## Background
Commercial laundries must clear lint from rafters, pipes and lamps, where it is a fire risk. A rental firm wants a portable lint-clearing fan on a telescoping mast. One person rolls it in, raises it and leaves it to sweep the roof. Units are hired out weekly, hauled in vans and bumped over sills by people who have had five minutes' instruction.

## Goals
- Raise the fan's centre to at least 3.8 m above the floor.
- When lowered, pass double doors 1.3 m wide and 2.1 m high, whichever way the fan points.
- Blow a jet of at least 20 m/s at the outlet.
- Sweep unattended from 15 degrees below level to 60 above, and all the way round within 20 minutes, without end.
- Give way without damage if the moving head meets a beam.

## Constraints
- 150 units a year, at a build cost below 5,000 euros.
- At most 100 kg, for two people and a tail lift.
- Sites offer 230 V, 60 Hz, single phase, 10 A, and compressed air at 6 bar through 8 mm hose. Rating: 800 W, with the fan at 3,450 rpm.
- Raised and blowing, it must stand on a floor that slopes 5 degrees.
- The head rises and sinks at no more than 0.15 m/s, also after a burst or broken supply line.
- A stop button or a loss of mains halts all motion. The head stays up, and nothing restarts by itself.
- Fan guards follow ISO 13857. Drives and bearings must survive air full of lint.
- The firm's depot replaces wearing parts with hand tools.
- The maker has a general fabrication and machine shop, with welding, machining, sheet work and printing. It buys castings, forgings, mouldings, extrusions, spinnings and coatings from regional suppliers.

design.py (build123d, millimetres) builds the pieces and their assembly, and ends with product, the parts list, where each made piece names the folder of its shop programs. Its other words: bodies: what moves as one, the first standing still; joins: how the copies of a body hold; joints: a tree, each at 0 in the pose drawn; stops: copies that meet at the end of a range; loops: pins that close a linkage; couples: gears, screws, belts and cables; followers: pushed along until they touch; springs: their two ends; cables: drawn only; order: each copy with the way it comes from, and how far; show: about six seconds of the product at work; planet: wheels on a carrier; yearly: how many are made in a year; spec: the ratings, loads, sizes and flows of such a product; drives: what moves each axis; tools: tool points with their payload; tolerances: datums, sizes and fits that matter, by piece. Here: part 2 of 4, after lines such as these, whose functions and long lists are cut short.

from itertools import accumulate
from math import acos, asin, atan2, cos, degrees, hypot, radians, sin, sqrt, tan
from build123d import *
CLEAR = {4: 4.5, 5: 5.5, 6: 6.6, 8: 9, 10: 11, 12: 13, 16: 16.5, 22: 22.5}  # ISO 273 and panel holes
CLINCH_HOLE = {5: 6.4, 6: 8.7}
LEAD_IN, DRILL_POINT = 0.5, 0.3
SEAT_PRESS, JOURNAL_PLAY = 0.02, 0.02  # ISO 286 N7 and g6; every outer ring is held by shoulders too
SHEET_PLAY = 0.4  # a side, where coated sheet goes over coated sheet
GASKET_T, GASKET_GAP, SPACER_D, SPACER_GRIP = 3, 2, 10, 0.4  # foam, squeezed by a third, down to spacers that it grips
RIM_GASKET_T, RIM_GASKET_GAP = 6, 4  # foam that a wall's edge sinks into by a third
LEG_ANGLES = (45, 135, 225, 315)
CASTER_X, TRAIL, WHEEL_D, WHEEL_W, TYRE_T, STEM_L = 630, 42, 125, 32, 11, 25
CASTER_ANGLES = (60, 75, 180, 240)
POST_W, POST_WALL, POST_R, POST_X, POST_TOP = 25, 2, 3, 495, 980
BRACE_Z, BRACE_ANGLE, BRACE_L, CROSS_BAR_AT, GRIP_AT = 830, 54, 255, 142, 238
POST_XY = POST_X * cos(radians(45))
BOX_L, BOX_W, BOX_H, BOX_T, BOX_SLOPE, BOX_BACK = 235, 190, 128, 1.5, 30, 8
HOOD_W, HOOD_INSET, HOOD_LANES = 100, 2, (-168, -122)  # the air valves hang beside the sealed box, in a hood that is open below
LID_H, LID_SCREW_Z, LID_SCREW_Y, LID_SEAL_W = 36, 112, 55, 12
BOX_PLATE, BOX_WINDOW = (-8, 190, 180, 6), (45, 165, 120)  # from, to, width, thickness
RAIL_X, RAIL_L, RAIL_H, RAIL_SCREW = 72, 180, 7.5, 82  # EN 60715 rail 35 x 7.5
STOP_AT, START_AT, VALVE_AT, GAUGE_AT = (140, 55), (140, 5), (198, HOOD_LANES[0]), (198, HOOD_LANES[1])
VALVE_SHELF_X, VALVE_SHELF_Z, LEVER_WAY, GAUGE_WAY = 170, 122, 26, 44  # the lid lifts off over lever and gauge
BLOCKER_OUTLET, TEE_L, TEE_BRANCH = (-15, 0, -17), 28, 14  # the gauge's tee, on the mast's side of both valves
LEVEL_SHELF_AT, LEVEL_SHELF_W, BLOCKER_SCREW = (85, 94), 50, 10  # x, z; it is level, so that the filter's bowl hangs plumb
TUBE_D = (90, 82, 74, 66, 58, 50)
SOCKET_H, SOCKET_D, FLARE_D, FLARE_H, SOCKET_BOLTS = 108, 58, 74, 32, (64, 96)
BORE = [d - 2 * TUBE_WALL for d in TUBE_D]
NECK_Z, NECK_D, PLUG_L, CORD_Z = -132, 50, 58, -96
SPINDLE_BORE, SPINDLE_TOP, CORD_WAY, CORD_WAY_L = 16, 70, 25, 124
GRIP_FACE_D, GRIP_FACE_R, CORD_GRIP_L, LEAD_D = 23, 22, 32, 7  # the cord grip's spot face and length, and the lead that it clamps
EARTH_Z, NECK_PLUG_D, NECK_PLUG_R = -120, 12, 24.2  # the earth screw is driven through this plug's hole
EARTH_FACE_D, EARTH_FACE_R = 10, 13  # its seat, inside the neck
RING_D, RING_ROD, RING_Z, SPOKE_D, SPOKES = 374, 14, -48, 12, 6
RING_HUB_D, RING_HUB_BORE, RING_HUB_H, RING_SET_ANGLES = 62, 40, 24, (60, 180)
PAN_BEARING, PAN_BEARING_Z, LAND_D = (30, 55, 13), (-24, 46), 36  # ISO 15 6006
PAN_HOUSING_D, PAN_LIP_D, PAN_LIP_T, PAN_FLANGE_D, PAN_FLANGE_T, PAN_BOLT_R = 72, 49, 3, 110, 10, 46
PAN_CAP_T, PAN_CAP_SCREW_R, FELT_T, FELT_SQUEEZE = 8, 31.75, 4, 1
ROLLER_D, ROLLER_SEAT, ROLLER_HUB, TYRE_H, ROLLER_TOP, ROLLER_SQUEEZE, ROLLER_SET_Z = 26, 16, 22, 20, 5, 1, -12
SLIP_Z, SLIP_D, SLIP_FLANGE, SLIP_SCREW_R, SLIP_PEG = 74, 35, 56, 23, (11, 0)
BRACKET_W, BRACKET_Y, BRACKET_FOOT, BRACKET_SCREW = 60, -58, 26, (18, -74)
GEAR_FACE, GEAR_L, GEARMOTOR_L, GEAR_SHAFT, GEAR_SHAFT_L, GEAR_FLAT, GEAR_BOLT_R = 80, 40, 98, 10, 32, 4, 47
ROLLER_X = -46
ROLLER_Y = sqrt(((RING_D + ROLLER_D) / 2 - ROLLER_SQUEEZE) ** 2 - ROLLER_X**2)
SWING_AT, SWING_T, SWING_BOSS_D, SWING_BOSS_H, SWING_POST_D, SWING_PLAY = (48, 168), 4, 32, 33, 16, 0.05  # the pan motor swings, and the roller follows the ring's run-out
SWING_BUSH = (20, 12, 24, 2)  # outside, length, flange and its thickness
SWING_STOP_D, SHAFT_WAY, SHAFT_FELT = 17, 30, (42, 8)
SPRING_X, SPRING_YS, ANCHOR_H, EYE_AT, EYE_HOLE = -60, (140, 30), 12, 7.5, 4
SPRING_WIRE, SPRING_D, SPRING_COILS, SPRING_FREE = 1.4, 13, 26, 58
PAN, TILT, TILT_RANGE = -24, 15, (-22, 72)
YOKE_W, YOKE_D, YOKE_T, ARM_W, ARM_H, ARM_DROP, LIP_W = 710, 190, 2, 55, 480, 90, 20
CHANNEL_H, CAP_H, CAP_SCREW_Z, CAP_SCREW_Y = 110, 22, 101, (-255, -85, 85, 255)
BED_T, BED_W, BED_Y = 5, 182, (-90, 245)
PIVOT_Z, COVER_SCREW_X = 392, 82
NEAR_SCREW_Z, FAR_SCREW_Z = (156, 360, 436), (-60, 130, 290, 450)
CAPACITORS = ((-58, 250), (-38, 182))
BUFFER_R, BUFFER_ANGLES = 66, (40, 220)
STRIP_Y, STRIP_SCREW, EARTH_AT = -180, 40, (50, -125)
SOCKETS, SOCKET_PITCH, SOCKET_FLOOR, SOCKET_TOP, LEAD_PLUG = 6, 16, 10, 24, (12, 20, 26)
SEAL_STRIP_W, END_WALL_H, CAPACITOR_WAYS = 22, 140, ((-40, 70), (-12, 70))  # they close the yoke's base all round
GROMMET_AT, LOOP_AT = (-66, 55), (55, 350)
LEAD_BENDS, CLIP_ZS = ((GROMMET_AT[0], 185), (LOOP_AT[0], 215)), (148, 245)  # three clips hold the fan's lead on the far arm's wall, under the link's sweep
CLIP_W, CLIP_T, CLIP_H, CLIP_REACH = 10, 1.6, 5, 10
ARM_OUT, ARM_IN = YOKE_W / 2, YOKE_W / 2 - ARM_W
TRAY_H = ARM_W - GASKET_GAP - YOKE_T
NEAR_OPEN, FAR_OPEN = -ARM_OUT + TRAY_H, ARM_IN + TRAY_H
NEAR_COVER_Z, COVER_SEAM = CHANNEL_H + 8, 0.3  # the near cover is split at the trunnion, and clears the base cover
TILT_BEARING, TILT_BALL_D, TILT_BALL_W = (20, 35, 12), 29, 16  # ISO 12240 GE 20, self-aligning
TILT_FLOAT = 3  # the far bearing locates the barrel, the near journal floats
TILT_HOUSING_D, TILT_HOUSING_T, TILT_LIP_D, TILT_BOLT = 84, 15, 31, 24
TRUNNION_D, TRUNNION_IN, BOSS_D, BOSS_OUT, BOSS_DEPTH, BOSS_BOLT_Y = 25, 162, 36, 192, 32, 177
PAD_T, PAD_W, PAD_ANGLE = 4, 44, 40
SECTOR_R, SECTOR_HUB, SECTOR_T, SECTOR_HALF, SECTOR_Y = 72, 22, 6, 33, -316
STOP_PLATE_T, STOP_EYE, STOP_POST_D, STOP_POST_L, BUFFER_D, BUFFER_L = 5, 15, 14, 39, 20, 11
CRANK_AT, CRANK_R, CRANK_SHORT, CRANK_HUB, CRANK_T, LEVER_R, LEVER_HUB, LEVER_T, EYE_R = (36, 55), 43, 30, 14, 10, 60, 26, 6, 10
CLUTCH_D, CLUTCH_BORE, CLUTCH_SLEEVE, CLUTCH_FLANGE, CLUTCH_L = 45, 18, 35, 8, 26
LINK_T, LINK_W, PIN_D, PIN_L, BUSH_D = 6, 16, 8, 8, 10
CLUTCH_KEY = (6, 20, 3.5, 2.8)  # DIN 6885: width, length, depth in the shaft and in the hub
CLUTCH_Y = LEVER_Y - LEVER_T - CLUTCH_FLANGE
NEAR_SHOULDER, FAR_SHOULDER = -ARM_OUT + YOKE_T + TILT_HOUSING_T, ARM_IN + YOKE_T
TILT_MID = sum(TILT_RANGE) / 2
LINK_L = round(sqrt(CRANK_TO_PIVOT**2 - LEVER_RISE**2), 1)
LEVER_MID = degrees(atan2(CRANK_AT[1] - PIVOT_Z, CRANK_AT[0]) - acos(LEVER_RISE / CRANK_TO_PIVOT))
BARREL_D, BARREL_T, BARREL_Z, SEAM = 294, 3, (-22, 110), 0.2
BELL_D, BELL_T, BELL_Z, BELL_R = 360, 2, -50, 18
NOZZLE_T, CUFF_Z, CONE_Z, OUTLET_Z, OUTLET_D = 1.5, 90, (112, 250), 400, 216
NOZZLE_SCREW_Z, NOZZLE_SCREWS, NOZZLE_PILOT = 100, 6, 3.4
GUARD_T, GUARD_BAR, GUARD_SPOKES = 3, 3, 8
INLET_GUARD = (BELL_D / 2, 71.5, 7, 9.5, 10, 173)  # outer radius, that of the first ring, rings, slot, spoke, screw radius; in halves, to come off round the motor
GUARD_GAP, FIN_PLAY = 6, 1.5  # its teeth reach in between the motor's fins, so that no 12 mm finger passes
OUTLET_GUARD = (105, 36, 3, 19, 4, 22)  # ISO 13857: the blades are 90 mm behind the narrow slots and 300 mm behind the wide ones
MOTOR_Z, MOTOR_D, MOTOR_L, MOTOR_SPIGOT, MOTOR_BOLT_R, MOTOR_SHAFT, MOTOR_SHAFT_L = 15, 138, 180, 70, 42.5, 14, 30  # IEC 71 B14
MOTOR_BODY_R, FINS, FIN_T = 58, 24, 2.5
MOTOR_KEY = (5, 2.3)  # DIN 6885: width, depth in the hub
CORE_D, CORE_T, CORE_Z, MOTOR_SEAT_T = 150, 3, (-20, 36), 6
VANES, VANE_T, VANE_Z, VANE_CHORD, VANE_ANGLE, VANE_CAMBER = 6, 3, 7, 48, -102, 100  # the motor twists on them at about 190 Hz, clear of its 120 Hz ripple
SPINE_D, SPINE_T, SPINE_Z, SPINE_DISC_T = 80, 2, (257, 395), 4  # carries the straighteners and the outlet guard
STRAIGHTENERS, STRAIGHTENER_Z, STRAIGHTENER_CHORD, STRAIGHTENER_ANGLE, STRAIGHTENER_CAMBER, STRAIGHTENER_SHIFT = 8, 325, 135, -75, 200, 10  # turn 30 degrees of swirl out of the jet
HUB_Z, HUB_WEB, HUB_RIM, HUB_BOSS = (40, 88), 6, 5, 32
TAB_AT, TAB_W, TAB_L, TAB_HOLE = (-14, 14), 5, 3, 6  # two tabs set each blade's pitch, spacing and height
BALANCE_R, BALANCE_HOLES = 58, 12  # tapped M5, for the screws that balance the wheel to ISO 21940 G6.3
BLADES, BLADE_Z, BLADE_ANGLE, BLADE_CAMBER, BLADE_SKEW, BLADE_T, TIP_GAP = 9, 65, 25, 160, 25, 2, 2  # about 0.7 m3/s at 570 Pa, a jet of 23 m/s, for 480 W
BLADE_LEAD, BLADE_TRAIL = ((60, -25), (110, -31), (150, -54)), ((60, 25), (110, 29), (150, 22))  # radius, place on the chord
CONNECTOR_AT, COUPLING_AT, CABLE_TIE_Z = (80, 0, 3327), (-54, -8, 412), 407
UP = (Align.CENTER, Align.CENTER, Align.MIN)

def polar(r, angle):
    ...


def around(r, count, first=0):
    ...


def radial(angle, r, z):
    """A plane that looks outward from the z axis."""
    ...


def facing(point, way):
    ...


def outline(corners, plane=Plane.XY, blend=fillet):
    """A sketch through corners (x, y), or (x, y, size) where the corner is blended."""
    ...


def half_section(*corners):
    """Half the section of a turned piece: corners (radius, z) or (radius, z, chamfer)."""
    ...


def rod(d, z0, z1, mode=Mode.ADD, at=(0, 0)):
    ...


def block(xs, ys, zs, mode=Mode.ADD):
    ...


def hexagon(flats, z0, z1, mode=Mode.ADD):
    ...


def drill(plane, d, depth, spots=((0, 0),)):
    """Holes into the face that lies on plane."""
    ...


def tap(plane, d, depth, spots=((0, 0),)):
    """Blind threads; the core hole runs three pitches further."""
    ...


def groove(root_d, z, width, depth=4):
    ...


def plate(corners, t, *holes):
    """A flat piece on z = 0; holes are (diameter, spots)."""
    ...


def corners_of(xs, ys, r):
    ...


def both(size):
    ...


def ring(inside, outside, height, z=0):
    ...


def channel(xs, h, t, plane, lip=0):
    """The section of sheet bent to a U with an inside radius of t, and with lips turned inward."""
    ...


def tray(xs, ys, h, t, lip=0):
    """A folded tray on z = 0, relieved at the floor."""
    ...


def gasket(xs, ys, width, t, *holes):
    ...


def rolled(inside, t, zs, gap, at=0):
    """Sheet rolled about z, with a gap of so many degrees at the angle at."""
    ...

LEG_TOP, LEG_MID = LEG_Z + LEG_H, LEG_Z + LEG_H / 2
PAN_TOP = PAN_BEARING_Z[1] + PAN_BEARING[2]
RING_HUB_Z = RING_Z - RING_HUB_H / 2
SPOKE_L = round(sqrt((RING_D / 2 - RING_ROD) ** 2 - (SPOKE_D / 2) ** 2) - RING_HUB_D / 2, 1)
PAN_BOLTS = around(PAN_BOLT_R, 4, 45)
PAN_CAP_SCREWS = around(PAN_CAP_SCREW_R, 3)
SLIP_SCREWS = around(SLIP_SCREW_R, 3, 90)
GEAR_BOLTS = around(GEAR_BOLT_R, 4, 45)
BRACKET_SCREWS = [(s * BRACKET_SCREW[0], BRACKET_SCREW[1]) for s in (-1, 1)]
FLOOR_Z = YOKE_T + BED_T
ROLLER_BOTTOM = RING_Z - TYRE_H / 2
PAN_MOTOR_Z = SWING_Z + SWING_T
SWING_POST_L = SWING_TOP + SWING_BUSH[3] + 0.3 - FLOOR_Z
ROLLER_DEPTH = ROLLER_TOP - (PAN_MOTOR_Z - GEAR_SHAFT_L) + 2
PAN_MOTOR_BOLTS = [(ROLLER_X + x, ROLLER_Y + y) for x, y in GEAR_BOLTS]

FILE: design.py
ANCHORS = [(SPRING_X, y) for y in SPRING_YS]
HOOKS = [Vector(SPRING_X, y + s * (EYE_AT + (EYE_HOLE - SPRING_WIRE) / 2 - 0.1), z + ANCHOR_H) for y, s, z in zip(SPRING_YS, (-1, 1), (PAN_MOTOR_Z, FLOOR_Z))]
SPRING_L = round((HOOKS[0] - HOOKS[1]).length, 1)
SPINDLE_EARTH, CORD_SEAT = radial(270, -EARTH_FACE_R, EARTH_Z), radial(0, GRIP_FACE_R, CORD_Z)
SPINDLE_BOLTS = [NECK_Z - SOCKET_H + z for z in SOCKET_BOLTS]


def make_pan_spindle():
    plug, journal, foot = BORE[5] / 2 - 0.1, (PAN_BEARING[0] - JOURNAL_PLAY) / 2, NECK_Z - PLUG_L
    with BuildPart() as spindle:
        revolve(half_section((CORD_WAY / 2, foot, LEAD_IN), (plug, foot, 1), (plug, NECK_Z), (NECK_D / 2, NECK_Z), (NECK_D / 2, RING_HUB_Z, 1),
                             (RING_HUB_BORE / 2 - 0.03, RING_HUB_Z), (RING_HUB_BORE / 2 - 0.03, RING_HUB_Z + RING_HUB_H, LEAD_IN), (LAND_D / 2, RING_HUB_Z + RING_HUB_H),
                             (LAND_D / 2, PAN_BEARING_Z[0], LEAD_IN), (journal, PAN_BEARING_Z[0]), (journal, SPINDLE_TOP, 1), (SPINDLE_BORE / 2, SPINDLE_TOP, LEAD_IN),
                             (SPINDLE_BORE / 2, foot + CORD_WAY_L + (CORD_WAY - SPINDLE_BORE) / 2 * tan(radians(20))), (CORD_WAY / 2, foot + CORD_WAY_L)), Axis.Z)
        groove(PAN_BEARING[0] - 2.3, PAN_TOP - 3, 3)  # run-out of the M30 x 1.5 thread
        drill(radial(0, NECK_D / 2, CORD_Z), GRIP_FACE_D, NECK_D / 2 - GRIP_FACE_R)
        drill(CORD_SEAT, 16, GRIP_FACE_R)
        drill(Plane.XY.offset(SPINDLE_TOP), 3.3, 8, [SLIP_PEG])
        drill(radial(270, NECK_D / 2, EARTH_Z), NECK_PLUG_D, NECK_D / 2)
        drill(SPINDLE_EARTH.offset(EARTH_FACE_R), EARTH_FACE_D, EARTH_FACE_R)
        drill(SPINDLE_EARTH, 4, NECK_D / 2)
        for z in SPINDLE_BOLTS:
            drill(radial(0, plug, z), CLEAR[8], 2 * plug)
    return spindle.part


def make_ring_rim():
    with BuildPart() as rim:
        Torus((RING_D - RING_ROD) / 2, RING_ROD / 2)
    return rim.part


def make_ring_spoke():
    with BuildPart() as spoke:
        rod(SPOKE_D, 0, SPOKE_L)
    return spoke.part


def make_ring_hub():
    with BuildPart() as hub:
        revolve(half_section((RING_HUB_BORE / 2, 0, LEAD_IN), (RING_HUB_D / 2, 0, 1), (RING_HUB_D / 2, RING_HUB_H, 1), (RING_HUB_BORE / 2, RING_HUB_H, LEAD_IN)), Axis.Z)
        for angle in RING_SET_ANGLES:
            drill(radial(angle, RING_HUB_D / 2, RING_HUB_H / 2), 6, RING_HUB_D / 2)
    return hub.part


def make_pan_housing():
    r, bore, low, top = PAN_HOUSING_D / 2 - 0.1, (PAN_BEARING[1] - SEAT_PRESS) / 2, PAN_BEARING_Z[0], PAN_TOP + PAN_LIP_T
    with BuildPart() as housing:
        revolve(half_section((bore, low, LEAD_IN), (r, low, LEAD_IN), (r, -PAN_FLANGE_T), (PAN_FLANGE_D / 2, -PAN_FLANGE_T, 1), (PAN_FLANGE_D / 2, 0, LEAD_IN), (r, 0),
                             (r, top, 1), (PAN_LIP_D / 2, top, LEAD_IN), (PAN_LIP_D / 2, PAN_TOP), (bore, PAN_TOP)), Axis.Z)
        drill(Plane.XY, 6, PAN_FLANGE_T, PAN_BOLTS)
        tap(Plane.YX.offset(-low), 4, 10, [(y, x) for x, y in PAN_CAP_SCREWS])
    return housing.part


def make_pan_cap():
    r, floor = PAN_HOUSING_D / 2 - 0.1, PAN_CAP_T - FELT_T - 1
    with BuildPart() as cap:
        revolve(half_section((LAND_D / 2 + 1, 0, LEAD_IN), (r, 0, LEAD_IN), (r, PAN_CAP_T, LEAD_IN), (PAN_LIP_D / 2, PAN_CAP_T, LEAD_IN), (PAN_LIP_D / 2, floor), (LAND_D / 2 + 1, floor)), Axis.Z)
        drill(Plane.XY.offset(PAN_CAP_T), CLEAR[4], PAN_CAP_T, PAN_CAP_SCREWS)
    return cap.part


def make_felt_seal():
    return ring(LAND_D - 2 * FELT_SQUEEZE, PAN_LIP_D, FELT_T)


def make_pan_spacer():
    length, bore = PAN_BEARING_Z[1] - PAN_BEARING_Z[0] - PAN_BEARING[2], PAN_BEARING[0] / 2 + 0.15
    with BuildPart() as spacer:
        revolve(half_section((bore, 0, LEAD_IN), (LAND_D / 2, 0, LEAD_IN), (LAND_D / 2, length, LEAD_IN), (bore, length, LEAD_IN)), Axis.Z)
    return spacer.part


def race(inside, outside, width):
    with BuildPart() as piece:
        revolve(half_section(*corners_of((inside / 2, outside / 2), (0, width), 0.4)), Axis.Z)
    return piece.part


def make_pan_bearing_inner():
    return race(PAN_BEARING[0], 38.2, PAN_BEARING[2])


def make_pan_bearing_outer():
    return race(38.3, *PAN_BEARING[1:])


def make_lock_nut():
    """DIN 981 KM6."""
    with BuildPart() as nut:
        revolve(half_section((15, 0), (19, 0), (22.5, 2), (22.5, 7, 0.5), (15, 7)), Axis.Z)
        with PolarLocations(22.5, 4):
            Box(4, 5, 7, align=UP, mode=Mode.SUBTRACT)
    return nut.part


def make_slip_ring_rotor():
    with BuildPart() as rotor:
        rod(SPINDLE_BORE, SPINDLE_TOP, SLIP_Z + 24)
        rod(SPINDLE_BORE - 0.3, SPINDLE_TOP - 12, SPINDLE_TOP)
        rod(27, SPINDLE_TOP, SLIP_Z - 0.1)
        rod(3, SPINDLE_TOP - 6, SPINDLE_TOP, at=SLIP_PEG)  # holds it against turning
    return rotor.part


def make_slip_ring_stator():
    with BuildPart() as stator:
        rod(SLIP_FLANGE, SLIP_Z, SLIP_Z + 5)
        rod(SLIP_D, SLIP_Z, SLIP_Z + 32)
        rod(SPINDLE_BORE + 0.1, SLIP_Z, SLIP_Z + 24.1, Mode.SUBTRACT)
        drill(Plane.XY.offset(SLIP_Z + 5), 4, 5, SLIP_SCREWS)
    return stator.part


def make_torque_bracket():
    t, y, top, toe = YOKE_T, BRACKET_Y, SLIP_Z + 5, BRACKET_Y - BRACKET_FOOT
    side = [(toe, FLOOR_Z), (y + t, FLOOR_Z, 2 * t), (y + t, top, t), (32, top), (32, top + t), (y, top + t, 2 * t), (y, FLOOR_Z + t, t), (toe, FLOOR_Z + t)]
    with BuildPart() as bracket:
        extrude(outline(side, Plane.YZ), BRACKET_W / 2, both=True)
        drill(Plane.XY.offset(top + t), SLIP_D + 1, t)
        drill(Plane.XY.offset(top + t), CLEAR[4], t, SLIP_SCREWS)
        drill(Plane.XY.offset(FLOOR_Z + t), CLEAR[4], t, BRACKET_SCREWS)
    return bracket.part


def make_gearmotor():
    """Its face is z = 0, and the shaft points to -z."""
    with BuildPart() as motor:
        extrude(outline(corners_of(both(GEAR_FACE), both(GEAR_FACE), 5)), GEAR_L + 8)
        rod(GEAR_FACE - 4, GEAR_L, GEARMOTOR_L)
        fillet(motor.edges().sort_by(Axis.Z)[-1], 6)
        rod(GEAR_SHAFT + 0.1, 0, 25, Mode.SUBTRACT)
        drill(Plane.YX, 5, 16, GEAR_BOLTS)
    return motor.part


def make_gearmotor_shaft():
    with BuildPart() as shaft:
        rod(GEAR_SHAFT, -GEAR_SHAFT_L, 24.9)
        chamfer(shaft.edges().sort_by(Axis.Z)[0], LEAD_IN)
        block((GEAR_FLAT, GEAR_SHAFT), both(GEAR_SHAFT), (-GEAR_SHAFT_L, -7), Mode.SUBTRACT)
    return shaft.part


def make_roller_hub():
    floor = ROLLER_TOP - ROLLER_DEPTH
    with BuildPart() as hub:
        revolve(half_section((0, ROLLER_BOTTOM), (ROLLER_SEAT / 2, ROLLER_BOTTOM, LEAD_IN), (ROLLER_SEAT / 2, ROLLER_BOTTOM + TYRE_H), (ROLLER_HUB / 2, ROLLER_BOTTOM + TYRE_H),
                             (ROLLER_HUB / 2, ROLLER_TOP, LEAD_IN), (GEAR_SHAFT / 2, ROLLER_TOP, LEAD_IN), (GEAR_SHAFT / 2, floor), (0, floor)), Axis.Z)
        drill(radial(0, ROLLER_HUB / 2, ROLLER_SET_Z), 5, ROLLER_HUB / 2)
    return hub.part


def make_roller_tyre():
    return ring(ROLLER_SEAT, ROLLER_D, TYRE_H)


def make_swing_plate():
    (x, y), half, eye = SWING_AT, GEAR_FACE / 2, SWING_BOSS_D / 2 + 6
    left, tail, top = ROLLER_X - half, SPRING_YS[0] - 10, ROLLER_Y + half
    corners = [(left, tail, 6), (SPRING_X + 12, tail, 6), (x + eye, y - eye, 14), (x + eye, y + eye, 14), (ROLLER_X + half, y + eye, 6), (ROLLER_X + half, top, 6), (left, top, 6)]
    return plate(corners, SWING_T, (SWING_BUSH[0], [SWING_AT]), (GEAR_SHAFT + 6, [(ROLLER_X, ROLLER_Y)]), (CLEAR[5], PAN_MOTOR_BOLTS), (5, ANCHORS[:1]))


def make_swing_boss():
    return ring(SWING_BUSH[0], SWING_BOSS_D, SWING_BOSS_H)


def make_swing_bush():
    """Its flange stands on z = 0."""
    outside, length, flange, t = SWING_BUSH
    r, bore = outside / 2 + 0.02, SWING_POST_D / 2
    with BuildPart() as bush:
        revolve(half_section((bore, t, 0.3), (bore, t - length), (r, t - length, LEAD_IN), (r, 0), (flange / 2, 0), (flange / 2, t)), Axis.Z)
    return bush.part


def make_swing_post():
    r = (SWING_POST_D - SWING_PLAY) / 2
    with BuildPart() as post:
        revolve(half_section((0, 0), (r, 0, 0.3), (r, SWING_POST_L, 1), (0, SWING_POST_L)), Axis.Z)
        tap(Plane.YX, 8, 15)
        tap(Plane.XY.offset(SWING_POST_L), 5, 15.5)
    return post.part


def make_shaft_felt():
    return ring(SHAFT_WAY, *SHAFT_FELT)


def make_spring_anchor():
    with BuildPart() as anchor:
        rod(5, -SWING_T, 0)
        hexagon(8, 0, ANCHOR_H - 1)
        with BuildSketch(Plane.XY.offset(ANCHOR_H - 1)), Locations((EYE_AT / 2, 0)):
            SlotCenterToCenter(EYE_AT, 2 * EYE_HOLE)
        extrude(amount=2)
        drill(Plane.XY.offset(ANCHOR_H + 1), EYE_HOLE, 2, [(EYE_AT, 0)])
    return anchor.part


def make_roller_spring():
    return ring(SPRING_D - 2 * SPRING_WIRE, SPRING_D, SPRING_L)


# ------------------------------------------------------------------ yoke

TILT_BOLTS = [(x, y) for x in (-TILT_BOLT, TILT_BOLT) for y in (-TILT_BOLT, TILT_BOLT)]
PIVOT_BOLTS = [(x, PIVOT_Z + z) for x, z in TILT_BOLTS]
BUFFERS = [(x, PIVOT_Z + z) for x, z in (polar(BUFFER_R, a) for a in BUFFER_ANGLES)]
NEAR_SCREWS = [(x, z) for z in NEAR_SCREW_Z for x in (-COVER_SCREW_X, COVER_SCREW_X)]
FAR_SCREWS = [(x, z) for x in (-COVER_SCREW_X, COVER_SCREW_X) for z in FAR_SCREW_Z]
TILT_MOTOR_BOLTS = [(CRANK_AT[0] + x, CRANK_AT[1] + z) for x, z in GEAR_BOLTS]
LEAD_RUN = Vector(*LEAD_BENDS[1]) - Vector(*LEAD_BENDS[0])
CLIP_SPOTS = [((GROMMET_AT[0], CLIP_ZS[0]), 0), (tuple(Vector(*LEAD_BENDS[0]) + LEAD_RUN / 2)[:2], degrees(atan2(LEAD_RUN.Y, LEAD_RUN.X)) - 90), ((LOOP_AT[0], CLIP_ZS[1]), 180)]  # on the lead, and the way to the stud
CLIP_STUDS = [(x + polar(CLIP_REACH, angle)[0], z + polar(CLIP_REACH, angle)[1]) for (x, z), angle in CLIP_SPOTS]
STRIP_SCREWS = [(-STRIP_SCREW, STRIP_Y), (STRIP_SCREW, STRIP_Y)]
SOCKET_XS = [(k - (SOCKETS - 1) / 2) * SOCKET_PITCH for k in range(SOCKETS)]
CAP_Y, CAP_TOP, CAP_D = both(2 * ARM_IN - 2), CHANNEL_H + RIM_GASKET_GAP + YOKE_T, YOKE_D + 2 * (YOKE_T + SHEET_PLAY)


def floor_holes():
    """The holes that floor and bed share."""
    return (PAN_HOUSING_D, [(0, 0)]), (CLEAR[6], PAN_BOLTS), (CLEAR[8], [SWING_AT])


def make_yoke_base():
    with BuildPart() as base:
        extrude(channel(both(YOKE_D), CHANNEL_H, YOKE_T, Plane.XZ.offset(-NEAR_OPEN)), ARM_IN - NEAR_OPEN, dir=(0, 1, 0))
        for d, spots in (*floor_holes(), (SHAFT_WAY, [(ROLLER_X, ROLLER_Y)]), (CLEAR[4], STRIP_SCREWS), (CLEAR[5], [EARTH_AT])):
            drill(Plane.XY.offset(YOKE_T), d, YOKE_T, spots)
        drill(Plane.YZ.offset(YOKE_D / 2), CLINCH_HOLE[5], YOKE_D, [(y, CAP_SCREW_Z) for y in CAP_SCREW_Y])
    return base.part


def make_yoke_bed():
    return plate(corners_of(both(BED_W), BED_Y, 8), BED_T, *floor_holes(), (SHAFT_FELT[0], [(ROLLER_X, ROLLER_Y)]), (SWING_STOP_D, PAN_MOTOR_BOLTS), (4, BRACKET_SCREWS), (5, ANCHORS[1:]))


def make_end_wall():
    """Welded in flush between the near arm's lips."""
    return plate(corners_of(both(YOKE_D - 2 * LIP_W), (YOKE_T, END_WALL_H), 0.5), YOKE_T, (16, CAPACITOR_WAYS))


def make_seal_strip():
    """Carries the base gasket across an end of the channel."""
    return plate(corners_of(both(YOKE_D - 2 * YOKE_T), both(SEAL_STRIP_W), 0.5), YOKE_T)


def make_base_cover():
    """Drawn lying on its top."""
    with BuildPart() as cover:
        extrude(channel(both(CAP_D), CAP_H, YOKE_T, Plane.XZ.offset(-CAP_Y[0])), CAP_Y[1] - CAP_Y[0], dir=(0, 1, 0))
        drill(Plane.YZ.offset(CAP_D / 2), CLEAR[5], CAP_D, [(y, CAP_TOP - CAP_SCREW_Z) for y in CAP_SCREW_Y])
    return cover.part


def make_base_gasket():
    return gasket(both(YOKE_D), CAP_Y, LID_SEAL_W, RIM_GASKET_T)


def arm(zs, screws, *holes):
    """A tray on its wall: x points backward, y up."""
    with BuildPart() as piece:
        tray(both(YOKE_D), zs, TRAY_H, YOKE_T, LIP_W)
        drill(Plane.XY.offset(TRAY_H), CLINCH_HOLE[5], YOKE_T, screws)
        for d, spots in holes:
            drill(Plane.XY.offset(YOKE_T), d, YOKE_T, [(-x, z) for x, z in spots])
    return piece.part


def make_near_arm():
    return arm((0, ARM_H), NEAR_SCREWS, (CLEAR[6], PIVOT_BOLTS + BUFFERS), (CLEAR[4], CAPACITORS))


def make_far_arm():
    return arm((-ARM_DROP, ARM_H), FAR_SCREWS, (TILT_LIP_D, [(0, PIVOT_Z)]), (CLINCH_HOLE[6], PIVOT_BOLTS), (16, [CRANK_AT, GROMMET_AT]), (CLEAR[5], TILT_MOTOR_BOLTS), (CLEAR[16], [LOOP_AT]),
               (4, CLIP_STUDS))


def make_near_cover():
    return plate(corners_of(both(YOKE_D), (NEAR_COVER_Z, PIVOT_Z - COVER_SEAM), 2), YOKE_T, (CLEAR[5], NEAR_SCREWS[:4]), (TRUNNION_D + 3, [(0, PIVOT_Z)]))


def make_pivot_cover():
    return plate(corners_of(both(YOKE_D), (PIVOT_Z + COVER_SEAM, ARM_H), 2), YOKE_T, (CLEAR[5], NEAR_SCREWS[4:]), (TRUNNION_D + 3, [(0, PIVOT_Z)]))


def make_far_cover():
    return plate(corners_of(both(YOKE_D), (-ARM_DROP, ARM_H), 4), YOKE_T, (CLEAR[5], FAR_SCREWS))


def split_gasket(zs, screws):
    """The two meet behind the covers' seam, and close round the trunnion."""
    return gasket(both(YOKE_D), zs, LIP_W + 2, GASKET_T, (SPACER_D - SPACER_GRIP, screws), (TRUNNION_D, [(0, PIVOT_Z)]))


def make_near_gasket():
    return split_gasket((NEAR_COVER_Z, PIVOT_Z), NEAR_SCREWS[:4])


def make_pivot_gasket():
    return split_gasket((PIVOT_Z, ARM_H), NEAR_SCREWS[4:])


def make_far_gasket():
    return gasket(both(YOKE_D), (-ARM_DROP, ARM_H), LIP_W + 2, GASKET_T, (SPACER_D - SPACER_GRIP, FAR_SCREWS))


def make_cover_spacer():
    return ring(5.3, SPACER_D, GASKET_GAP)


def plug_outline(play=0):
    """One corner is cut off, as a key."""
    x, y = LEAD_PLUG[0] / 2 + play, LEAD_PLUG[1] / 2 + play
    return outline([(-x, -y), (x, -y), (x, y, 3), (-x, y)], blend=chamfer)


def make_socket_strip():
    w, y = SOCKETS * SOCKET_PITCH + 4, LEAD_PLUG[1] / 2
    with BuildPart() as strip:
        block(both(w), both(2 * y + 3), (0, SOCKET_TOP))
        for x in SOCKET_XS:
            extrude(Pos(x, 0, SOCKET_FLOOR) * plug_outline(0.1), SOCKET_TOP, dir=(0, 0, 1), mode=Mode.SUBTRACT)
            block((x - 2.5, x + 2.5), (-y - 2, -y), (SOCKET_TOP - 6, SOCKET_TOP - 3), Mode.SUBTRACT)
        drill(Plane.YX, 4, 9, [(0, -STRIP_SCREW), (0, STRIP_SCREW)])
    return strip.part


def make_lead_plug():
    y, catch = -LEAD_PLUG[1] / 2, SOCKET_TOP - SOCKET_FLOOR - 3
    with BuildPart() as plug:
        extrude(plug_outline(), LEAD_PLUG[2], dir=(0, 0, 1))
        extrude(outline([(y, catch - 2.5), (y, catch), (y - 0.6, catch)], Plane.YZ), 2, both=True)
        block(both(8), (y + 1.2, y + 2.4), (0, LEAD_PLUG[2] - 4), Mode.SUBTRACT)
    return plug.part


def make_capacitor():
    with BuildPart() as can:
        rod(30, 0, 36)
        drill(Plane.YX, 4, 10)
    return can.part


def grommet(bore):
    with BuildPart() as piece:
        revolve(half_section((bore / 2, -2), (9.5, -2, 1), (9.5, 0), (8, 0), (8, YOKE_T), (11, YOKE_T), (11, YOKE_T + 2, 1), (bore / 2, YOKE_T + 2)), Axis.Z)
    return piece.part


def make_grommet():
    return grommet(7)


def make_lead_grommet():
    return grommet(4)


# ------------------------------------------------------------------ tilt drive

BALL_PROUD = (TILT_BALL_W - TILT_BEARING[2]) / 2
NEAR_END = NEAR_SHOULDER - TILT_BEARING[2] - BALL_PROUD + TILT_FLOAT - 1
FAR_END = CLUTCH_Y + CLUTCH_L - 0.5
KEY_FLOOR = CLUTCH_BORE / 2 - CLUTCH_KEY[2]


def make_tilt_housing():
    seat, lip, r = (TILT_BEARING[1] - SEAT_PRESS) / 2, TILT_HOUSING_T - TILT_BEARING[2], TILT_HOUSING_D / 2
    with BuildPart() as housing:
        revolve(half_section((TILT_LIP_D / 2, 0, LEAD_IN), (r, 0, LEAD_IN), (r, TILT_HOUSING_T, LEAD_IN), (seat, TILT_HOUSING_T, LEAD_IN), (seat, lip), (TILT_LIP_D / 2, lip)), Axis.Z)
        drill(Plane.XY.offset(TILT_HOUSING_T), CLEAR[6], TILT_HOUSING_T, TILT_BOLTS)
    return housing.part


def make_tilt_bearing_inner():
    with BuildPart() as ball:
        with Locations((0, 0, TILT_BEARING[2] / 2)):
            Sphere(TILT_BALL_D / 2)
            Box(TILT_BALL_D + 2, TILT_BALL_D + 2, TILT_BALL_W, mode=Mode.INTERSECT)
            Cylinder(TILT_BEARING[0] / 2, TILT_BALL_W, mode=Mode.SUBTRACT)
    return ball.part


def make_tilt_bearing_outer():
    with BuildPart() as seat:
        add(race(TILT_BEARING[0], *TILT_BEARING[1:]))
        with Locations((0, 0, TILT_BEARING[2] / 2)):
            Sphere(TILT_BALL_D / 2 + 0.05, mode=Mode.SUBTRACT)
    return seat.part


def make_support_ring():
    """DIN 988; the clutch clamps the far bearing's ball through it."""
    return ring(TILT_BEARING[0], 28, CLUTCH_Y - FAR_SHOULDER - TILT_BEARING[2] - BALL_PROUD)


def trunnion(shoulder, journal_to, *end):
    """z is the distance from the barrel's axis."""
    r, journal = TRUNNION_D / 2 - 0.02, (TILT_BEARING[0] - JOURNAL_PLAY) / 2
    revolve(half_section((0, TRUNNION_IN), (r, TRUNNION_IN, 1), (r, shoulder, 0.3), (journal, shoulder), (journal, journal_to, LEAD_IN), *end), Axis.Z)
    drill(radial(0, r, BOSS_BOLT_Y), 6.1, 2 * r)


def make_near_trunnion():
    with BuildPart() as shaft:
        trunnion(-NEAR_SHOULDER - BALL_PROUD - TILT_FLOAT, -NEAR_END, (0, -NEAR_END))
    return shaft.part


def lever_angle(tilt=TILT):
    """Where the lever points, from +x toward +z of the yoke."""
    return LEVER_MID + tilt - TILT_MID


def make_far_trunnion():
    seat = (CLUTCH_BORE - JOURNAL_PLAY) / 2
    with BuildPart() as shaft:
        trunnion(FAR_SHOULDER - BALL_PROUD, CLUTCH_Y - 0.5, (seat, CLUTCH_Y - 0.5), (seat, FAR_END, LEAD_IN), (0, FAR_END))
        with BuildSketch(radial(0, KEY_FLOOR, FAR_END)):
            SlotCenterToCenter(2 * CLUTCH_KEY[1], CLUTCH_KEY[0])
        extrude(amount=CLUTCH_KEY[0], mode=Mode.SUBTRACT)
        tap(Plane.XY.offset(FAR_END), 5, 15)
    return shaft.part


def make_clutch_key():
    with BuildPart() as key:
        block((KEY_FLOOR, KEY_FLOOR + CLUTCH_KEY[0]), both(CLUTCH_KEY[0]), (-CLUTCH_KEY[1], 0))
    return key.part


def make_clutch_hub():
    with BuildPart() as hub:
        revolve(half_section((CLUTCH_BORE / 2, 0), (CLUTCH_D / 2, 0, LEAD_IN), (CLUTCH_D / 2, CLUTCH_FLANGE), (CLUTCH_SLEEVE / 2, CLUTCH_FLANGE),
                             (CLUTCH_SLEEVE / 2, CLUTCH_L, LEAD_IN), (CLUTCH_BORE / 2, CLUTCH_L)), Axis.Z)
        block((0, CLUTCH_BORE / 2 + CLUTCH_KEY[3]), both(CLUTCH_KEY[0]), (0, CLUTCH_L), Mode.SUBTRACT)
    return hub.part


def make_clutch_nut():
    """Lining, pressure ring, disc spring and nut are drawn as one"""
    height = CLUTCH_L - CLUTCH_FLANGE - LEVER_T
    with BuildPart() as nut:
        rod(CLUTCH_D, 0, height / 2)
        hexagon(41, height / 2, height)
        rod(CLUTCH_SLEEVE, 0, height, Mode.SUBTRACT)
    return nut.part


def make_stop_sector():
    with BuildPart() as sector:
        with BuildSketch():
            with BuildLine():
                arc = CenterArc((0, 0), SECTOR_R, -SECTOR_HALF, 2 * SECTOR_HALF)
                Polyline(arc @ 1, (0, 0), arc @ 0)
            make_face()
            Circle(SECTOR_HUB)
            Circle(TRUNNION_D / 2 + 0.1, mode=Mode.SUBTRACT)
        extrude(amount=SECTOR_T)
    return sector.part

def make_stop_plate():
    """Props both stop posts from the bearing's housing."""
    eyes = [polar(BUFFER_R, a) for a in BUFFER_ANGLES]
    with BuildPart() as piece:
        for angle in BUFFER_ANGLES:
            extrude(Rot(0, 0, angle) * arm_outline(TILT_HOUSING_D / 2, BUFFER_R, STOP_EYE), STOP_PLATE_T)
        for d, spots in ((TILT_LIP_D, [(0, 0)]), (CLEAR[6], TILT_BOLTS), (STOP_POST_D + 0.5, eyes)):
            drill(Plane.XY.offset(STOP_PLATE_T), d, STOP_PLATE_T, spots)
    return piece.part


def make_stop_post():
    with BuildPart() as post:
        rod(STOP_POST_D, 0, STOP_POST_L)
        tap(Plane.YX, 6, 12)
    return post.part


def make_buffer():
    return ring(STOP_POST_D, BUFFER_D, BUFFER_L)


def arm_outline(hub, length, eye=EYE_R):
    """A hub and an eye, joined by their tangents."""
    lean = degrees(acos((hub - eye) / length))
    (a, b), (c, d) = polar(hub, lean), polar(eye, lean)
    with BuildSketch() as flat:
        with BuildLine():
            ThreePointArc((a, b), (-hub, 0), (a, -b))
            Line((a, -b), (length + c, -d))
            ThreePointArc((length + c, -d), (length + eye, 0), (length + c, d))
            Line((length + c, d), (a, b))
        make_face()
    return flat.sketch


def make_tilt_crank():
    with BuildPart() as crank:
        extrude(arm_outline(CRANK_HUB, CRANK_R), CRANK_T)
        drill(Plane.XY.offset(CRANK_T), GEAR_SHAFT, CRANK_T)
        drill(Plane.XY.offset(CRANK_T), 6, CRANK_T, [(CRANK_R, 0), (CRANK_SHORT, 0)])
        drill(radial(180, CRANK_HUB, CRANK_T / 2), 5, CRANK_HUB)
    return crank.part


def make_tilt_lever():
    with BuildPart() as lever:
        extrude(arm_outline(LEVER_HUB, LEVER_R), LEVER_T)
        drill(Plane.XY.offset(LEVER_T), CLUTCH_SLEEVE + 0.4, LEVER_T)
        drill(Plane.XY.offset(LEVER_T), 6, LEVER_T, [(LEVER_R, 0)])
    return lever.part


def make_tilt_link():
    with BuildPart() as link:
        with BuildSketch():
            Rectangle(LINK_L, LINK_W, align=(Align.MIN, Align.CENTER))
            with Locations((0, 0), (LINK_L, 0)):
                Circle(EYE_R)
                Circle(BUSH_D / 2, mode=Mode.SUBTRACT)
        extrude(amount=LINK_T)
    return link.part


def make_link_bush():
    return ring(PIN_D + 0.04, BUSH_D + 0.04, PIN_L - 0.2)


def make_shoulder_screw():
    """ISO 7379."""
    with BuildPart() as screw:
        revolve(half_section((0, -9.5), (3, -9.5, 0.6), (3, 0), (PIN_D / 2, 0), (PIN_D / 2, PIN_L), (6.5, PIN_L), (6.5, PIN_L + 5.5, 0.6), (0, PIN_L + 5.5)), Axis.Z)
        hexagon(4, PIN_L + 2.2, PIN_L + 5.5, Mode.SUBTRACT)
    return screw.part


# ------------------------------------------------------------------ fan

BARREL_BORE = BARREL_D - 2 * BARREL_T
BELL_BEVEL = sqrt(5) * BELL_T
SADDLE_D, CUFF_R = BARREL_D + 2 * PAD_T, BARREL_D / 2 + SHEET_PLAY
NOZZLE_ANGLES = [30 + 360 * k / NOZZLE_SCREWS for k in range(NOZZLE_SCREWS)]
MOTOR_BOLTS = around(MOTOR_BOLT_R, 4, 45)
INLET_SCREWS = around(INLET_GUARD[5], 6)
OUTLET_SCREWS = around(OUTLET_GUARD[5], 3)
BALANCE_SPOTS = around(BALANCE_R, BALANCE_HOLES, 15)
OUTLET_BORE = OUTLET_D - 2 * NOZZLE_T
CONE_SLOPE = atan2(CUFF_R - OUTLET_BORE / 2, CONE_Z[1] - CONE_Z[0])
BOSS_FROM = sqrt((SADDLE_D / 2) ** 2 - (BOSS_D / 2) ** 2)


def make_barrel():
    with BuildPart() as barrel:
        rolled(BARREL_BORE, BARREL_T, BARREL_Z, degrees(2 * SEAM / BARREL_BORE), at=180)  # the seam is welded
        for angle in NOZZLE_ANGLES:
            drill(radial(angle, BARREL_D / 2, NOZZLE_SCREW_Z), NOZZLE_PILOT, 2 * BARREL_T)
    return barrel.part


def make_inlet_bell():
    r, t = BARREL_BORE / 2 + BELL_T, BELL_T
    with BuildPart() as bell:
        revolve(outline([(r - t, BARREL_Z[0]), (r - t, BELL_Z, BELL_R + t), (BELL_D / 2, BELL_Z), (BELL_D / 2, BELL_Z + t), (r, BELL_Z + t, BELL_R),
                         (r, BARREL_Z[0] - 0.6 * BELL_BEVEL, 3 * t)], Plane.XZ), Axis.Z)  # bevelled for the seam
        drill(Plane.XY.offset(BELL_Z + t), CLEAR[4], t, INLET_SCREWS)
    return bell.part


def cone_line(wall, z):
    """The cone's inside (wall 0) or outside, from the height z to the cuff."""
    knee = CONE_Z[0] + wall * tan(CONE_SLOPE / 2)
    return [(CUFF_R + wall - (z - knee) * tan(CONE_SLOPE), z), (CUFF_R + wall, knee, 10 + wall), (CUFF_R + wall, CUFF_Z)]


def make_nozzle():
    with BuildPart() as nozzle:
        revolve(outline(cone_line(0, CONE_Z[1]) + cone_line(NOZZLE_T, CONE_Z[1])[::-1], Plane.XZ), Axis.Z)
        for angle in NOZZLE_ANGLES:
            drill(radial(angle, CUFF_R + NOZZLE_T, NOZZLE_SCREW_Z), CLEAR[4], 2 * NOZZLE_T)
    return nozzle.part


def make_outlet_tube():
    with BuildPart() as tube:
        rolled(OUTLET_BORE, NOZZLE_T, (CONE_Z[1], OUTLET_Z), degrees(2 * SEAM / OUTLET_BORE), at=180)  # the seam is welded
    return tube.part


def make_spine_tube():
    return ring(SPINE_D - 2 * SPINE_T, SPINE_D, SPINE_Z[1] - SPINE_Z[0], SPINE_Z[0])


def make_spine_disc():
    with BuildPart() as disc:
        rod(SPINE_D - 2 * (SPINE_T + SEAM), 0, SPINE_DISC_T)
        drill(Plane.XY.offset(SPINE_DISC_T), 4, SPINE_DISC_T, OUTLET_SCREWS)
    return disc.part


def guard(outer, bore, rings, slot, spoke, screws):
    with BuildSketch() as slots:
        for k in range(rings, 0, -1):
            Circle(bore + k * (slot + GUARD_BAR))
            Circle(bore + k * (slot + GUARD_BAR) - slot, mode=Mode.SUBTRACT)
        with PolarLocations(outer / 2, GUARD_SPOKES):
            Rectangle(outer, spoke, mode=Mode.SUBTRACT)
    with BuildPart() as piece:
        rod(2 * outer, 0, GUARD_T)
        extrude(slots.sketch, GUARD_T, mode=Mode.SUBTRACT)
        drill(Plane.XY.offset(GUARD_T), CLEAR[4], GUARD_T, screws)
    return piece.part


def fin_way(angle):
    """The notch that a fin needs as the half comes in along y."""
    with BuildSketch() as notch:
        for y in (0, -MOTOR_D / 2):
            with Locations(Pos(0, y) * Rot(0, 0, angle)):
                Rectangle(MOTOR_D / 2 + FIN_PLAY, FIN_T + 2 * FIN_PLAY, align=(Align.MIN, Align.CENTER))
        make_hull()
    return notch.sketch


def make_inlet_guard():
    with BuildPart() as half:
        add(guard(*INLET_GUARD[:5], around(INLET_GUARD[5], len(INLET_SCREWS), 90)))
        drill(Plane.XY.offset(GUARD_T), 2 * (MOTOR_BODY_R + GUARD_GAP), GUARD_T)
        for k in range(FINS // 2 + 1):
            extrude(fin_way(360 * k / FINS), GUARD_T, dir=(0, 0, 1), mode=Mode.SUBTRACT)
        split(bisect_by=facing((0, SEAM, 0), (0, 1, 0)))
    return half.part


def make_outlet_guard():
    return guard(*OUTLET_GUARD[:5], OUTLET_SCREWS)


def make_seat_tube():
    return ring(CORE_D - 2 * CORE_T, CORE_D, CORE_Z[1] - CORE_Z[0], CORE_Z[0])


def make_motor_seat():
    r = CORE_D / 2 - CORE_T - 0.2
    with BuildPart() as seat:
        revolve(half_section((MOTOR_SPIGOT / 2, 0, LEAD_IN), (r, 0, LEAD_IN), (r, MOTOR_SEAT_T, LEAD_IN), (MOTOR_SPIGOT / 2, MOTOR_SEAT_T, LEAD_IN)), Axis.Z)
        drill(Plane.XY.offset(MOTOR_SEAT_T), CLEAR[6], MOTOR_SEAT_T, MOTOR_BOLTS)
    return seat.part


def chord_plane(z, angle):
    """x along the radius, y along the chord, z toward the convex side."""
    return Plane((0, 0, z), x_dir=(1, 0, 0), z_dir=(0, -sin(radians(angle)), -cos(radians(angle))))


def camber_plane(z, angle, camber, skew):
    """Its z is the axis that a blade is rolled about; a skew twists the blade."""
    chord = chord_plane(z, angle)
    return Plane(chord.from_local_coords(((CORE_D + BARREL_BORE) / 4, 0, -camber)), x_dir=chord.z_dir, z_dir=chord.x_dir * cos(radians(skew)) + chord.y_dir * sin(radians(skew)))


def rolled_blade(planform, roll, camber, radii, tabs=(), t=BLADE_T):
    """What lies between two radii of a rolled sheet; tabs are sketches that stay on it inside the smaller."""
    with BuildPart() as hub:
        Cylinder(radii[0], BARREL_D, rotation=(0, 0, 180))
        for tab in tabs:
            extrude(tab, 25, both=True, mode=Mode.SUBTRACT)
    with BuildPart() as blank:
        extrude(planform, 25, both=True)
        with Locations(roll):
            Cylinder(camber, BARREL_D, rotation=(0, 0, 180), mode=Mode.INTERSECT)
        Cylinder(radii[1], BARREL_D, rotation=(0, 0, 180), mode=Mode.INTERSECT)
        add(hub.part, mode=Mode.SUBTRACT)
    with BuildPart() as blade:
        thicken(max((f for f in blank.faces().filter_by(GeomType.CYLINDER)), key=lambda f: f.area), t)
    return blade.part


VANE_ROLL = camber_plane(VANE_Z, VANE_ANGLE, VANE_CAMBER, 0)
BLADE_ROLL = camber_plane(BLADE_Z, BLADE_ANGLE, BLADE_CAMBER, BLADE_SKEW)
STRAIGHTENER_ROLL = camber_plane(0, STRAIGHTENER_ANGLE, STRAIGHTENER_CAMBER - STRAIGHTENER_SHIFT, 0)
TAB_FROM = CORE_D / 2 - 1.5 - TAB_L


def make_guide_vane():
    planform = outline([(r, c) for r, c, _ in corners_of((CORE_D / 2 - 10, BARREL_D / 2 + 5), both(VANE_CHORD), 0)], chord_plane(VANE_Z, VANE_ANGLE))
    return rolled_blade(planform, VANE_ROLL, VANE_CAMBER, (CORE_D / 2 + 0.35, BARREL_BORE / 2 - 0.2), t=VANE_T)


def make_straightener():
    planform = outline([(r, c) for r, c, _ in corners_of((SPINE_D / 4, OUTLET_D / 2), both(STRAIGHTENER_CHORD), 0)], chord_plane(0, STRAIGHTENER_ANGLE))
    return rolled_blade(planform, STRAIGHTENER_ROLL, STRAIGHTENER_CAMBER, (SPINE_D / 2 + 0.85, OUTLET_BORE / 2 - 0.4))


def tab_seats():
    """The planes from which the holes for the blades' tabs are drilled into the hub."""
    chord, middle = chord_plane(BLADE_Z, BLADE_ANGLE), TAB_FROM + TAB_L / 2
    across = [BLADE_ROLL.to_local_coords(chord.from_local_coords((middle, c, 0))).Y for c in TAB_AT]
    spots = [chord.from_local_coords((CORE_D / 2, c, sqrt((BLADE_CAMBER + BLADE_T / 2) ** 2 - s**2) - BLADE_CAMBER)) for c, s in zip(TAB_AT, across)]
    return [Plane(Rot(0, 0, 360 * k / BLADES) * facing(spot, (1, 0, 0)).location) for k in range(BLADES) for spot in spots]


def make_impeller_blade():
    with BuildSketch(chord_plane(BLADE_Z, BLADE_ANGLE)) as sickle:
        with BuildLine():
            ThreePointArc(*BLADE_LEAD)
            ThreePointArc(*BLADE_TRAIL)
            Line(BLADE_LEAD[0], BLADE_TRAIL[0])
            Line(BLADE_LEAD[2], BLADE_TRAIL[2])
        make_face()
    tabs = [outline([(r, c) for r, c, _ in corners_of((TAB_FROM, CORE_D), (at - TAB_W / 2, at + TAB_W / 2), 0)], chord_plane(BLADE_Z, BLADE_ANGLE)) for at in TAB_AT]
    return rolled_blade(sickle.sketch, BLADE_ROLL, BLADE_CAMBER, (CORE_D / 2 + 0.3, BARREL_BORE / 2 - TIP_GAP), tabs)


def hub_blank():
    r, bore, web = CORE_D / 2, MOTOR_SHAFT / 2, HUB_Z[0] + HUB_WEB
    with BuildPart() as hub:
        revolve(half_section((bore, MOTOR_Z, LEAD_IN), (HUB_BOSS / 2, MOTOR_Z, 1), (HUB_BOSS / 2, HUB_Z[0]), (r, HUB_Z[0], 1), (r, HUB_Z[1], 2), (r - HUB_RIM, HUB_Z[1], LEAD_IN), (r - HUB_RIM, web), (bore, web)), Axis.Z)
    return hub.part


def make_impeller_hub():
    bore, web = MOTOR_SHAFT / 2, HUB_Z[0] + HUB_WEB
    with BuildPart() as hub:
        add(hub_blank())
        block((0, bore + MOTOR_KEY[1]), both(MOTOR_KEY[0]), (MOTOR_Z, web), Mode.SUBTRACT)
        drill(Plane.XY.offset(web), 5, HUB_WEB, BALANCE_SPOTS)
        for seat in tab_seats():
            drill(seat, TAB_HOLE, 2 * HUB_RIM)
    return hub.part


def make_trunnion_pad():
    """Spreads the trunnion's moment over the barrel's wall."""
    with BuildPart() as pad:
        rolled(BARREL_D, PAD_T, both(PAD_W), 360 - PAD_ANGLE, at=180)
    return pad.part


def make_trunnion_boss():
    """z is the distance from the barrel's axis, which lies along y."""
    floor = BOSS_OUT - BOSS_DEPTH
    with BuildPart() as boss:
        revolve(half_section((0, BOSS_FROM - 1), (BOSS_D / 2, BOSS_FROM - 1), (BOSS_D / 2, BOSS_OUT, 1), (TRUNNION_D / 2, BOSS_OUT, LEAD_IN), (TRUNNION_D / 2, floor), (0, floor)), Axis.Z)
        Cylinder(SADDLE_D / 2, 2 * BOSS_D, rotation=(90, 0, 0), mode=Mode.SUBTRACT)
        drill(radial(0, BOSS_D / 2, BOSS_BOLT_Y), 6.1, BOSS_D)
    return boss.part


def make_fan_motor():
    """Its flange is z = 0; the terminal box looks toward the far trunnion."""
    with BuildPart() as motor:
        revolve(half_section((0, -MOTOR_L), (MOTOR_BODY_R, -MOTOR_L, 12), (MOTOR_BODY_R, -16, 4), (52.5, -16), (52.5, 0), (MOTOR_SPIGOT / 2, 0), (MOTOR_SPIGOT / 2, 2.5, LEAD_IN), (30, 2.5), (30, -0.5), (0, -0.5)), Axis.Z)
        with Locations((0, 0, -MOTOR_L + 16)), PolarLocations(MOTOR_D / 2 - 7, FINS):
            Box(14, FIN_T, MOTOR_L - 38, align=UP)
        extrude(outline(corners_of(both(76), (50, 108), 6), Plane.XY.offset(-MOTOR_L + 18)), 84)
        rod(17.1, -60, 0, Mode.SUBTRACT)
        drill(Plane.XY, 6, 13, MOTOR_BOLTS)
    return motor.part


def make_fan_motor_shaft():
    with BuildPart() as shaft:
        revolve(half_section((0, -59.9), (8.5, -59.9), (8.5, 0), (MOTOR_SHAFT / 2, 0), (MOTOR_SHAFT / 2, MOTOR_SHAFT_L, LEAD_IN), (0, MOTOR_SHAFT_L)), Axis.Z)
        block((0, MOTOR_SHAFT / 2 + 2), both(MOTOR_KEY[0]), (4, MOTOR_SHAFT_L - 4))
        drill(Plane.XY.offset(MOTOR_SHAFT_L), 5, 15)
    return shaft.part


def make_hub_washer():
    return ring(5.3, 25, 2)


# ------------------------------------------------------------------ cord fittings and fasteners

def make_cord_grip():
    """A gland with a saddle clamp and a bell mouth; the saddle is drawn screwed down on the lead, in one with the body"""
    bore, jaw = LEAD_D / 2, CORD_GRIP_L - 6
    with BuildPart() as grip:
        revolve(half_section((0, -8), (8, -8), (8, 5), (10, 5), (10, 17, 1.5), (6.5, 17), (6.5, CORD_GRIP_L, LEAD_IN), (0, CORD_GRIP_L)), Axis.Z)
        hexagon(19, 0, 4)
        block(both(7), both(26), (jaw - 4, jaw + 4))
        block(both(1), both(26), (jaw - 6, CORD_GRIP_L), Mode.SUBTRACT)
        with Locations(*[Plane((3.5, y, jaw), z_dir=(-1, 0, 0)) for y in (-9.5, 9.5)]):
            Cylinder(1.5, 7, align=UP)
            with Locations((0, 0, 7)):
                Cylinder(2.75, 2.4, align=UP)
        revolve(half_section((0, -8), (5.5, -8), (5.5, 3), (bore, 5), (bore, CORD_GRIP_L - 3), (bore + 1.5, CORD_GRIP_L), (0, CORD_GRIP_L)), Axis.Z, mode=Mode.SUBTRACT)
    return grip.part


def make_neck_plug():
    """DIN 906; its taper thread is drawn parallel"""
    return set_screw(NECK_PLUG_D, 10)


def make_cable_clip():
    """Its stud is on z, and the lead runs along y."""
    loop = (-CLIP_REACH, CLIP_H)
    with BuildPart() as clip:
        with BuildSketch(Plane.XZ):
            with Locations(loop):
                Circle(CLIP_H)
            with Locations((-CLIP_REACH, 0)):
                Rectangle(CLIP_REACH + CLIP_W / 2, CLIP_T, align=Align.MIN)
            with Locations(loop):
                Circle(LEAD_D / 2, mode=Mode.SUBTRACT)
        extrude(amount=CLIP_W / 2, both=True)
        drill(Plane.XY.offset(CLIP_T), CLEAR[4], CLIP_T)
    return clip.part


def make_clip_stud():
    with BuildPart() as stud:
        revolve(half_section((0, 0), (2, 0), (2, 10, 0.5), (0, 10)), Axis.Z)
    return stud.part


def make_cord_connector():
    with BuildPart() as connector:
        revolve(half_section((3.5, 0), (9, 0), (15, 8), (15, 34, 1.5), (13, 34), (13, 68), (7, 76), (3.5, 76)), Axis.Z)
    return connector.part


def make_hose_coupling():
    with BuildPart() as coupling:
        revolve(half_section((3, -12), (6, -12), (6, 0), (9, 2), (9, 34, 1), (6.5, 34), (6.5, 44), (3, 44)), Axis.Z)
    return coupling.part


def make_cable_tie():
    with BuildPart() as strap:
        with BuildSketch():
            Circle(TUBE_D[0] / 2 + 1.2)
            with Locations(COUPLING_AT[:2]):
                Circle(7.2)
            make_hull()
            Circle(TUBE_D[0] / 2, mode=Mode.SUBTRACT)
            with Locations(COUPLING_AT[:2]):
                Circle(6, mode=Mode.SUBTRACT)
        extrude(amount=2.5, both=True)
    return strap.part


def make_mains_plug():
    with BuildPart() as plug:
        revolve(half_section((0, 0), (8, 0), (20, 22), (20, 66, 2), (0, 66)), Axis.Z)
        for x, y in around(10, 3):
            block((x - 3, x + 3), (y - 0.8, y + 0.8), (66, 84))
    return plug.part


def shank(d, length):
    revolve(half_section((0, -length), (d / 2, -length, 0.6), (d / 2, 0), (0, 0)), Axis.Z)


def button_screw(d, length):
    """ISO 7380."""
    head, height, key = {4: (7.6, 2.2, 2.5), 5: (9.5, 2.75, 3), 6: (10.5, 3.3, 4)}[d]
    with BuildPart() as screw:
        shank(d, length)
        with BuildSketch(Plane.XZ):
            with BuildLine():
                Polyline((0.2 * head, height), (0, height), (0, 0), (head / 2, 0), (head / 2, 0.15 * height))
                RadiusArc((0.2 * head, height), (head / 2, 0.15 * height), 0.5 * head)
            make_face()
        revolve(axis=Axis.Z)
        hexagon(key, 0.4 * height, height, Mode.SUBTRACT)
    return screw.part


def cap_screw(d, length):
    """ISO 4762."""
    head, key = {5: (8.5, 4)}[d]
    with BuildPart() as screw:
        shank(d, length)
        revolve(half_section((0, 0), (head / 2, 0), (head / 2, d, 0.1 * d), (0, d)), Axis.Z)
        hexagon(key, 0.45 * d, d, Mode.SUBTRACT)
    return screw.part


FLATS = {4: 7, 5: 8, 6: 10, 8: 13, 10: 16, 12: 18}


def hex_bolt(d, length):
    """ISO 4017."""
    with BuildPart() as bolt:
        shank(d, length)
        hexagon(FLATS[d], 0, {5: 3.5, 6: 4, 8: 5.3, 10: 6.4}[d])
    return bolt.part


def lock_nut(d):
    """ISO 7040."""
    metal, height = {4: (3.2, 5), 5: (4.7, 6.2), 6: (5.2, 7), 8: (6.8, 9.2), 10: (8.4, 11.4), 12: (10.8, 14.4)}[d]
    with BuildPart() as nut:
        hexagon(FLATS[d], 0, metal)
        rod(0.9 * FLATS[d], metal, height)
        rod(d, 0, height, Mode.SUBTRACT)
    return nut.part


def set_screw(d, length):
    """ISO 4026."""
    with BuildPart() as screw:
        shank(d, length)
        hexagon(d / 2, -0.6 * d, 0, Mode.SUBTRACT)
    return screw.part


def clinch_nut(d):
    body, height = {5: (8.7, 2), 6: (11, 4)}[d]
    with BuildPart() as nut:
        rod(CLINCH_HOLE[d], -0.9, 0)
        rod(body, 0, height)
        rod(d, -0.9, height, Mode.SUBTRACT)
    return nut.part


def make_nozzle_screw():
    with BuildPart() as screw:
        revolve(half_section((0, -9.5), (0.4, -9.5), (2.1, -6.1), (2.1, 0), (4, 0), (4, 3.4, 1.4), (0, 3.4)), Axis.Z)
        for size in ((4.4, 1), (1, 4.4)):
            block(both(size[0]), both(size[1]), (1.6, 3.4), Mode.SUBTRACT)
    return screw.part


# ------------------------------------------------------------------ where the copies stand

def on(body, *places):
    return [(body, place) for place in places]


def aimed(frame, way, *points):
    """Places in frame whose z looks along way: a screw's head, a nut's top."""
    return [frame * facing(point, way).location for point in points]


def on_face(frame, z, spots, up=1):
    return aimed(frame, (0, 0, up), *[(x, y, z) for x, y in spots])


def stage(i):
    return f"stage {i}" if i else "base"


WORLD, UPRIGHT, FLIP = Location(), Rot(90, 0, 0), Rot(180, 0, 0)
LEGS = [Rot(0, 0, a) for a in LEG_ANGLES]
HANDLE_LEGS, SOLID_LEGS = (LEGS[0], LEGS[3]), LEGS[1:3]
BOLT_SIDES = list(zip(LEGS, (-1, 1, -1, 1)))
CASTERS = [Pos(*polar(CASTER_X, a)) * Rot(0, 0, swivel) for a, swivel in zip(LEG_ANGLES, CASTER_ANGLES)]
WHEELS = [c * Pos(TRAIL, 0, WHEEL_D / 2) * UPRIGHT for c in CASTERS]
FEET = [leg * Pos(POST_X, 0, LEG_TOP) for leg in HANDLE_LEGS]
BRACES = [Pos(POST_XY + POST_W / 2, s * POST_XY, BRACE_Z) * Rot(0, -BRACE_ANGLE, 0) for s in (1, -1)]
GRIPS = [b * facing((GRIP_AT, s * POST_W / 2, 0), (0, s, 0)).location for b, s in zip(BRACES, (-1, 1))]
BAR = Pos((BRACES[0] * Pos(CROSS_BAR_AT, -POST_XY, 0)).position) * Rot(0, BOX_SLOPE, 0)
BOX = BAR * Pos(-BOX_BACK, HOOD_W / 2, POST_W / 2 + BOX_PLATE[3])
LEVEL = BOX * Pos(LEVEL_SHELF_AT[0], 0, LEVEL_SHELF_AT[1]) * Rot(0, -BOX_SLOPE, 0)
LIFT_VALVE = BOX * Pos(*VALVE_AT, VALVE_SHELF_Z)
BLOCKER = LEVEL * Pos(0, HOOD_LANES[0], 0)
TEE = BLOCKER * Plane(BLOCKER_OUTLET, x_dir=(0, 0, 1), z_dir=(-1, 0, 0)).location
RAIL = BOX * Pos(RAIL_X, 0, BOX_T + RAIL_H)
LID_SPOTS = [(x, y, way) for x, way in ((0, -1), (BOX_L, 1)) for y in (-LID_SCREW_Y, LID_SCREW_Y)]
